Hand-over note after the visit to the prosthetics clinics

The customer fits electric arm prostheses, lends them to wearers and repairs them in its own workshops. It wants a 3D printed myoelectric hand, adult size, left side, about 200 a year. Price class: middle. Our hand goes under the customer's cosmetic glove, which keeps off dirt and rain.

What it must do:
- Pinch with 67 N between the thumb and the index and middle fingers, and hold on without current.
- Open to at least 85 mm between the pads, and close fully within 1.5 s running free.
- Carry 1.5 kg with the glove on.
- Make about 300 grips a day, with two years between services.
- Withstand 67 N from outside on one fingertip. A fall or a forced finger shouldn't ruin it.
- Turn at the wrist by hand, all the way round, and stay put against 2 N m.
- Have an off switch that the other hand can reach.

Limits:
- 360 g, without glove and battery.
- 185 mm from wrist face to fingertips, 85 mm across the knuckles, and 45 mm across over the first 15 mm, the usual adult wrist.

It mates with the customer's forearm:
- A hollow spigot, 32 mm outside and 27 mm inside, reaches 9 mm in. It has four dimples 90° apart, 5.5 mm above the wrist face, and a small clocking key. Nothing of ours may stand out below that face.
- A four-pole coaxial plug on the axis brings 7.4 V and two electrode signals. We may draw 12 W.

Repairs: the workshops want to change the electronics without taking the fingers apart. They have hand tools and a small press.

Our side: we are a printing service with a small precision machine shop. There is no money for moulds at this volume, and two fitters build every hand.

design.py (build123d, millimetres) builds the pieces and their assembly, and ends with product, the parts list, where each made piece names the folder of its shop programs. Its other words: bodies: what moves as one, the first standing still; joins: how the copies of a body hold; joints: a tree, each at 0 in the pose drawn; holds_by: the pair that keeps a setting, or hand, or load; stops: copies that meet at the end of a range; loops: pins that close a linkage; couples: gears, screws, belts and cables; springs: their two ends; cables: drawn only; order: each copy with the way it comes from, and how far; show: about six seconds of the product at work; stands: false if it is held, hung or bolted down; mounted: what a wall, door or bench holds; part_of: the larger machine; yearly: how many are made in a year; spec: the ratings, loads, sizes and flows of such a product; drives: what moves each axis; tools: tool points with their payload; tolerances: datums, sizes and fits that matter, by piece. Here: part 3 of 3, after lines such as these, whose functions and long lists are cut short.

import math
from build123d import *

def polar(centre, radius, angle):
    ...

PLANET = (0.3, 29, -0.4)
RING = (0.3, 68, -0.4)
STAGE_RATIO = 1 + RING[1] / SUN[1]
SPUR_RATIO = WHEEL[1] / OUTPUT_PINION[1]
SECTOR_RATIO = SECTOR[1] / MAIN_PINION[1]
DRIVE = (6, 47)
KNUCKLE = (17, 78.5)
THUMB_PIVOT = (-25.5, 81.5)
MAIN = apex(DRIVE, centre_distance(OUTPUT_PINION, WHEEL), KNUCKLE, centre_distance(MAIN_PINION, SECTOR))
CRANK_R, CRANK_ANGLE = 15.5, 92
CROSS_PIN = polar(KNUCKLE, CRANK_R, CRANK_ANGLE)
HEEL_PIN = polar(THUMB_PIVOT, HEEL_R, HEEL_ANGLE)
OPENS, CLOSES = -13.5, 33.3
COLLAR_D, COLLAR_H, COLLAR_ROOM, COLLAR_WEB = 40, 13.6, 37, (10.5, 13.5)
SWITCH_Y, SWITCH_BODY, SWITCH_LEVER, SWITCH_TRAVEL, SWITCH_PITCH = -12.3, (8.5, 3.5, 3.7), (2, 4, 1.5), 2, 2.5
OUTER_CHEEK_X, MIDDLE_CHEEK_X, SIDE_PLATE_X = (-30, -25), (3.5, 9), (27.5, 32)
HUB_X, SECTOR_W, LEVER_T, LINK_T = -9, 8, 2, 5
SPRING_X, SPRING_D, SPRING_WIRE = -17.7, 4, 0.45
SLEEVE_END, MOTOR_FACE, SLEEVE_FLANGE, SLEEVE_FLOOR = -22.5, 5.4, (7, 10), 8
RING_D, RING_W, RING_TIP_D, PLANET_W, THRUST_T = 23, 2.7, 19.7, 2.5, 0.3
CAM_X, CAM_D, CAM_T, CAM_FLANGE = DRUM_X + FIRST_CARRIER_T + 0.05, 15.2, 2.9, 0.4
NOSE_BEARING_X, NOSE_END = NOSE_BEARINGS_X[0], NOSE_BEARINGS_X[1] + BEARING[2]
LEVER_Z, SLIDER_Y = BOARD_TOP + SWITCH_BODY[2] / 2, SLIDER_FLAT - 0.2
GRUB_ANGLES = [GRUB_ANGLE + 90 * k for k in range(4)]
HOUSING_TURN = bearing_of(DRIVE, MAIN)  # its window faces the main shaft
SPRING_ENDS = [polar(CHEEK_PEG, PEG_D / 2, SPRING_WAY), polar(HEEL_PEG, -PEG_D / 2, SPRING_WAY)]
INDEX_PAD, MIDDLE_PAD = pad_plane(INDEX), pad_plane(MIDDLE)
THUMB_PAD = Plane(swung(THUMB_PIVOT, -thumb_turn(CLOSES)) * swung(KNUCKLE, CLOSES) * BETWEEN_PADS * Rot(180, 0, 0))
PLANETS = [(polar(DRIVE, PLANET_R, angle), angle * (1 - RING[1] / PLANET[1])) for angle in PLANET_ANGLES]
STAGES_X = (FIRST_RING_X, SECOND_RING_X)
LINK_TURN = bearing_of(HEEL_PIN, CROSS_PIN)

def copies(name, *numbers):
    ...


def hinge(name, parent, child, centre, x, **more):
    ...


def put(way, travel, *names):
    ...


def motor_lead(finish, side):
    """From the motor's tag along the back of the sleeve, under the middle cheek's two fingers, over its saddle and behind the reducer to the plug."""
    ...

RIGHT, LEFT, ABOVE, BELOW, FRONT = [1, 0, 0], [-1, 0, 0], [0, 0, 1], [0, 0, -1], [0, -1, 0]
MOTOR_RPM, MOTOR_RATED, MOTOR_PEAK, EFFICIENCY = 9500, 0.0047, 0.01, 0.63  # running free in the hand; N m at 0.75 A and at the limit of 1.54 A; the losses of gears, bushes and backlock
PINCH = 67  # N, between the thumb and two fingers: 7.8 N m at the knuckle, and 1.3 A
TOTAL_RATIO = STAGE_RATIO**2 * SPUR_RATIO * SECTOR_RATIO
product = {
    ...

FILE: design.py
    "joints": [
        {"name": "wrist", "type": "hinge", "on": "collar", "moves": "palm", "at": [0, 0, COLLAR_WEB[1]], "axis": [0, 0, 1], "holds_by": ["Wrist friction washer-1", "Collar-1"]},
        {"name": "switch", "type": "slide", "on": "palm", "moves": "slider", "at": [0, SWITCH_Y, LEVER_Z], "axis": [1, 0, 0], "range": [0, SWITCH_TRAVEL],
         "holds_by": ["Switch lever-1", "Switch body-1"]},
        hinge("fingers", "palm", "fingers", KNUCKLE, MIDDLE_CHEEK_X[0], range=[OPENS, CLOSES], holds_by=["Lock spring-1", "Lock drum-1"]),
        hinge("link", "fingers", "link", CROSS_PIN, HUB_X),
        hinge("thumb", "palm", "thumb", THUMB_PIVOT, HUB_X),
        hinge("main shaft", "palm", "main shaft", MAIN, MIDDLE_CHEEK_X[0]),
        hinge("output", "palm", "output", DRIVE, NOSE_BEARING_X),
        hinge("backlock", "palm", "backlock", DRIVE, CAM_X),
        hinge("rotor", "palm", "rotor", DRIVE, MOTOR_FACE),
        *[hinge(f"planet {3 * stage + k + 1}", carrier, f"planet {3 * stage + k + 1}", centre, STAGES_X[stage] + RING_W / 2)
          for stage, carrier in enumerate(("backlock", "output")) for k, (centre, _) in enumerate(PLANETS)],
    ],
    "loops": [{"between": ["link", "thumb"], "at": [HUB_X, *HEEL_PIN], "axis": [1, 0, 0]}],
    "stops": [{"joint": "fingers", "at": OPENS, "between": ["Finger lever-1", "Main shaft-1"]}, {"joint": "fingers", "at": CLOSES, "between": ["Index finger-1", "Thumb-1"]},
              *[{"joint": "switch", "at": end, "between": ["Switch lever-1", "Switch body-1"]} for end in (0, SWITCH_TRAVEL)]],
    "couples": [
        {"follows": "main shaft", "drive": "fingers", "ratio": -SECTOR_RATIO, "between": ["Main shaft-1", "Sector-1"]},
        {"follows": "output", "drive": "main shaft", "ratio": -SPUR_RATIO, "between": ["Output pinion-1", "Wheel-1"]},
        *[{"follows": f"planet {n}", "drive": "output", "ratio": -RING[1] / PLANET[1], "between": [f"Planet-{n}", "Ring gear-2"]} for n in (4, 5, 6)],
        {"follows": "backlock", "drive": "output", "ratio": STAGE_RATIO, "between": ["Second sun-1", "Planet-4"]},
        *[{"follows": f"planet {n}", "drive": "backlock", "ratio": -RING[1] / PLANET[1], "between": [f"Planet-{n}", "Ring gear-1"]} for n in (1, 2, 3)],
        {"follows": "rotor", "drive": "backlock", "ratio": STAGE_RATIO, "between": ["Motor rotor-1", "Planet-1"]},
    ],
    "springs": [{"copy": "Thumb spring-1", "from": ["palm", [SPRING_X, *SPRING_ENDS[0]]], "to": ["thumb", [SPRING_X, *SPRING_ENDS[1]]]}],
    "drives": [{"joint": "fingers", "by": ["Motor case-1", "Motor rotor-1"], "rated": round(MOTOR_RATED * TOTAL_RATIO * EFFICIENCY, 1),
                "peak": round(MOTOR_PEAK * TOTAL_RATIO * EFFICIENCY, 1), "speed": int(MOTOR_RPM * 6 / TOTAL_RATIO), "brake": True}],  # the backlock is the brake
    "tools": [{"on": "Index finger-1", "at": list(INDEX_PAD.origin), "payload_kg": 1.5}],
    # VBAT: 7.4 V, 1.6 A, from the two lithium cells in the forearm socket, through the wrist socket J1 on the board and the 2 A fuse F1.
    # VM: VBAT behind the master transistor Q1, which the slide switch turns on; off, it cuts the drive and the backlock holds the grip.
    # +5V: 10 mA from regulator U1, for the controller U2.
    # Motor: bridge U3, which keeps its own dead time and chops at 1.54 A by shunt R2, through plug J2 and the red and black leads. U2 reads contact and end of travel
    # at the shunt; the resettable fuse F2 holds the motor's rated 0.75 A, and opens if a stall lasts.
    # Electrodes for opening and closing, in the forearm socket: wrist socket, through a divider and filter each, to the analogue inputs of U2.
    "cables": [motor_lead("red rubber", 1), motor_lead("black rubber", -1)],
    "order": [
        {"group": "reducer", "steps": [
            {"put": ["Reducer housing-1"]},
            put(RIGHT, 15, "Bearing outer ring-1", "Bearing inner ring-1"),
            put(RIGHT, 15, "Output pinion-1"),
            put(RIGHT, 8, "Bearing outer ring-2", "Bearing inner ring-2"),
            {"group": "output carrier", "steps": [{"put": ["Output carrier-1"]}, put(LEFT, 6, *copies("Planet pin", 1, 2, 3))]},
            put(LEFT, 15, "@output carrier"),
            put(LEFT, 15, "Ring gear-2"),
            put(LEFT, 15, *copies("Planet", 4, 5, 6)),
            put(LEFT, 15, "Thrust washer-2"),
            put(LEFT, 10, "Lock drum-1"),
            {"group": "lock cam", "steps": [{"put": ["Lock cam-1"]}, put(RIGHT, 8, "Second sun-1")]},
            put(LEFT, 12, "@lock cam"),
            put(LEFT, 10, "Lock spring-1"),
            {"group": "first carrier", "steps": [{"put": ["First carrier-1"]}, put(LEFT, 8, *copies("Driver pin", 1, 2, 3))]},
            put(LEFT, 10, "@first carrier"),
            put(LEFT, 8, "Ring gear-1"),
            put(LEFT, 8, *copies("Planet", 1, 2, 3)),
            put(LEFT, 5, "Thrust washer-1")]},
        {"group": "motor", "steps": [
            {"put": ["Motor sleeve-1"]},
            put(LEFT, 40, "Motor case-1", "Motor rotor-1"),
            put(RIGHT, 10, *copies("Motor screw", 1, 2))]},
        {"group": "drive", "steps": [
            {"put": ["Middle cheek-1"]},
            put(LEFT, 10, "Wrapped bush-1", "Knuckle bush-1"),
            put(RIGHT, 40, "@motor"),
            put(RIGHT, 10, "@reducer"),
            put(LEFT, 35, *copies("Drive screw", 1, 2, 3)),
            {"group": "clutch", "steps": [
                {"put": ["Clutch hub-1"]},
                put(LEFT, 10, "Clutch washer-1"),
                put(LEFT, 10, "Wheel-1"),
                put(LEFT, 10, "Clutch washer-2"),
                put(LEFT, 10, "Pressure plate-1"),
                put(LEFT, 10, "Disc spring-1"),
                put(LEFT, 10, "Clutch nut-1")]},
            put([0, *polar((0, 0), 1, HOUSING_TURN)], 35, "@clutch"),
            put(LEFT, 60, "Main shaft-1")]},
        {"group": "board", "steps": [
            {"put": ["Control board-1"]},
            put(ABOVE, 8, "Motor driver-1"),
            put(ABOVE, 8, "Switch body-1", "Switch lever-1"),
            put(ABOVE, 8, "Motor header-1"),
            put(BELOW, 8, "Wrist socket-1")]},
        {"put": ["Base-1"]},
        put(BELOW, 15, *copies("Stud insert", 1, 2, 3, 4), *copies("Small insert", 1, 2)),
        put(RIGHT, 8, "Small insert-3"),
        put(RIGHT, 12, "Barrel nut-4"),
        put(FRONT, 10, "Switch slider-1"),
        put(BELOW, 15, "@board"),
        put(BELOW, 25, *copies("Board screw", 1, 2)),
        put(BELOW, 20, "Wrist stud-1"),
        put(BELOW, 12, *copies("Stud screw", 1, 2, 3, 4)),
        put(ABOVE, 12, "Motor plug-1"),
        put(ABOVE, 20, "@drive"),
        {"put": ["Barrel nut-1"], "path": [[-10, 0, 0], [0, -25, 0]]},
        {"put": ["Barrel nut-2"], "path": [[-10, 0, 0], [0, 25, 0]]},
        put(RIGHT, 20, "Frame washer-2"),
        put(RIGHT, 20, "Frame screw-2"),
        {"group": "link", "steps": [{"put": ["Thumb link-1"]}, put(RIGHT, 8, *copies("Wrapped bush", 2, 3))]},
        {"group": "thumb", "steps": [
            {"put": ["Thumb-1"]},
            put(LEFT, 10, "Flanged bush-3", "Spring peg-2"),
            put(RIGHT, 8, "Flanged bush-4"),
            put([0, *polar((0, 0), 1, LINK_TURN + 15)], 20, "@link"),
            put(LEFT, 25, "Heel pin-1")]},
        {"group": "digits", "steps": [
            {"put": ["Knuckle shaft-1"]},
            put(LEFT, 30, "Sector-1"),
            put(RIGHT, 12, *copies("Sector dowel", 1, 2)),
            put(LEFT, 25, "Finger lever-1"),
            put(RIGHT, 50, "Finger lever-2"),
            put([0, -1, 1], 20, "@thumb"),
            put(RIGHT, 65, "Cross pin-1"),
            put(LEFT, 25, "Index finger-1"),
            put(RIGHT, 50, "Middle finger-1")]},
        put(LEFT, 75, "@digits"),
        {"group": "outer cheek", "steps": [
            {"put": ["Outer cheek-1"]},
            put(RIGHT, 10, "Flanged bush-1", "Journal bush-1", "Spring peg-1")]},
        put(LEFT, 20, "@outer cheek"),
        put(LEFT, 12, "Barrel nut-3"),
        put(LEFT, 35, "Thumb shaft-1"),
        put(LEFT, 12, "Frame washer-4"),
        put(LEFT, 12, "Frame screw-4"),
        *[{"put": [name], "path": [[10, 0, 0], [0, -25, 0]]} for name in ("Frame washer-3", "Frame screw-3")],  # a long key reaches it through the barrel nut opposite
        {"group": "ring finger", "steps": [{"put": ["Ring finger-1"]}, put([0, *polar((0, 0), -1, CRANK_ANGLE)], 30, "Outer lever-1")]},
        put(RIGHT, 35, "@ring finger"),
        put(RIGHT, 10, "Frame washer-1"),
        put(RIGHT, 12, "Frame screw-1"),
        {"group": "side plate", "steps": [
            {"put": ["Side plate-1"]},
            put(RIGHT, 8, "Flanged bush-2"),
            put(LEFT, 15, "Journal bush-2")]},
        put(RIGHT, 25, "@side plate"),
        put(RIGHT, 15, "Little finger-1"),
        put([0, 1, 0], 12, *copies("Knuckle clip", 1, 2)),
        put(RIGHT, 6, "Knuckle cap-1"),
        put(RIGHT, 10, "Frame washer-5"),
        put(RIGHT, 12, "Frame screw-5"),
        put(RIGHT, 15, "Drive screw-4"),  # last of the frame, when the side plate has settled on the shafts
        put(FRONT, 25, "Thumb spring-1"),
        put(BELOW, 15, "Wrist friction washer-1"),
        {"group": "collar", "steps": [{"put": ["Collar-1"]}, put(BELOW, 12, "Collar ring-1")]},
        put(BELOW, 15, "@collar"),
        put(BELOW, 15, "Wrist back washer-1"),
        put(BELOW, 15, "Wrist key washer-1"),
        put(BELOW, 15, "Wrist spring-1"),
        put(BELOW, 15, "Wrist nut-1"),
        *[put([*polar((0, 0), 1, angle), 0], 6, f"Socket set screw-{k + 1}") for k, angle in enumerate(GRUB_ANGLES)],
    ],
    "show": [{"move": {"fingers": OPENS}, "seconds": 0.8}, {"move": {"fingers": CLOSES}, "seconds": 1.2}, {"move": {"wrist": -55}, "seconds": 1},
             {"move": {"fingers": OPENS}, "seconds": 1.2}, {"move": {"fingers": CLOSES}, "seconds": 1.2}, {"move": {"wrist": 0, "fingers": 0}, "seconds": 1}],
    "stands": False,
    "mounted": ["Collar-1"],
    "part_of": "forearm prosthesis",
    "spec": {"grams": 280, "volts": 7.4, "watts": 12,
             # In a pinch these two forces cancel inside the hand and don't reach the wrist; each is listed alone
             "loads": [{"on": name, "newtons": PINCH, "way": list(-pad.z_dir), "at": list(pad.origin)} for name, pad in (("Index finger-1", INDEX_PAD), ("Thumb-1", THUMB_PAD))]},
}
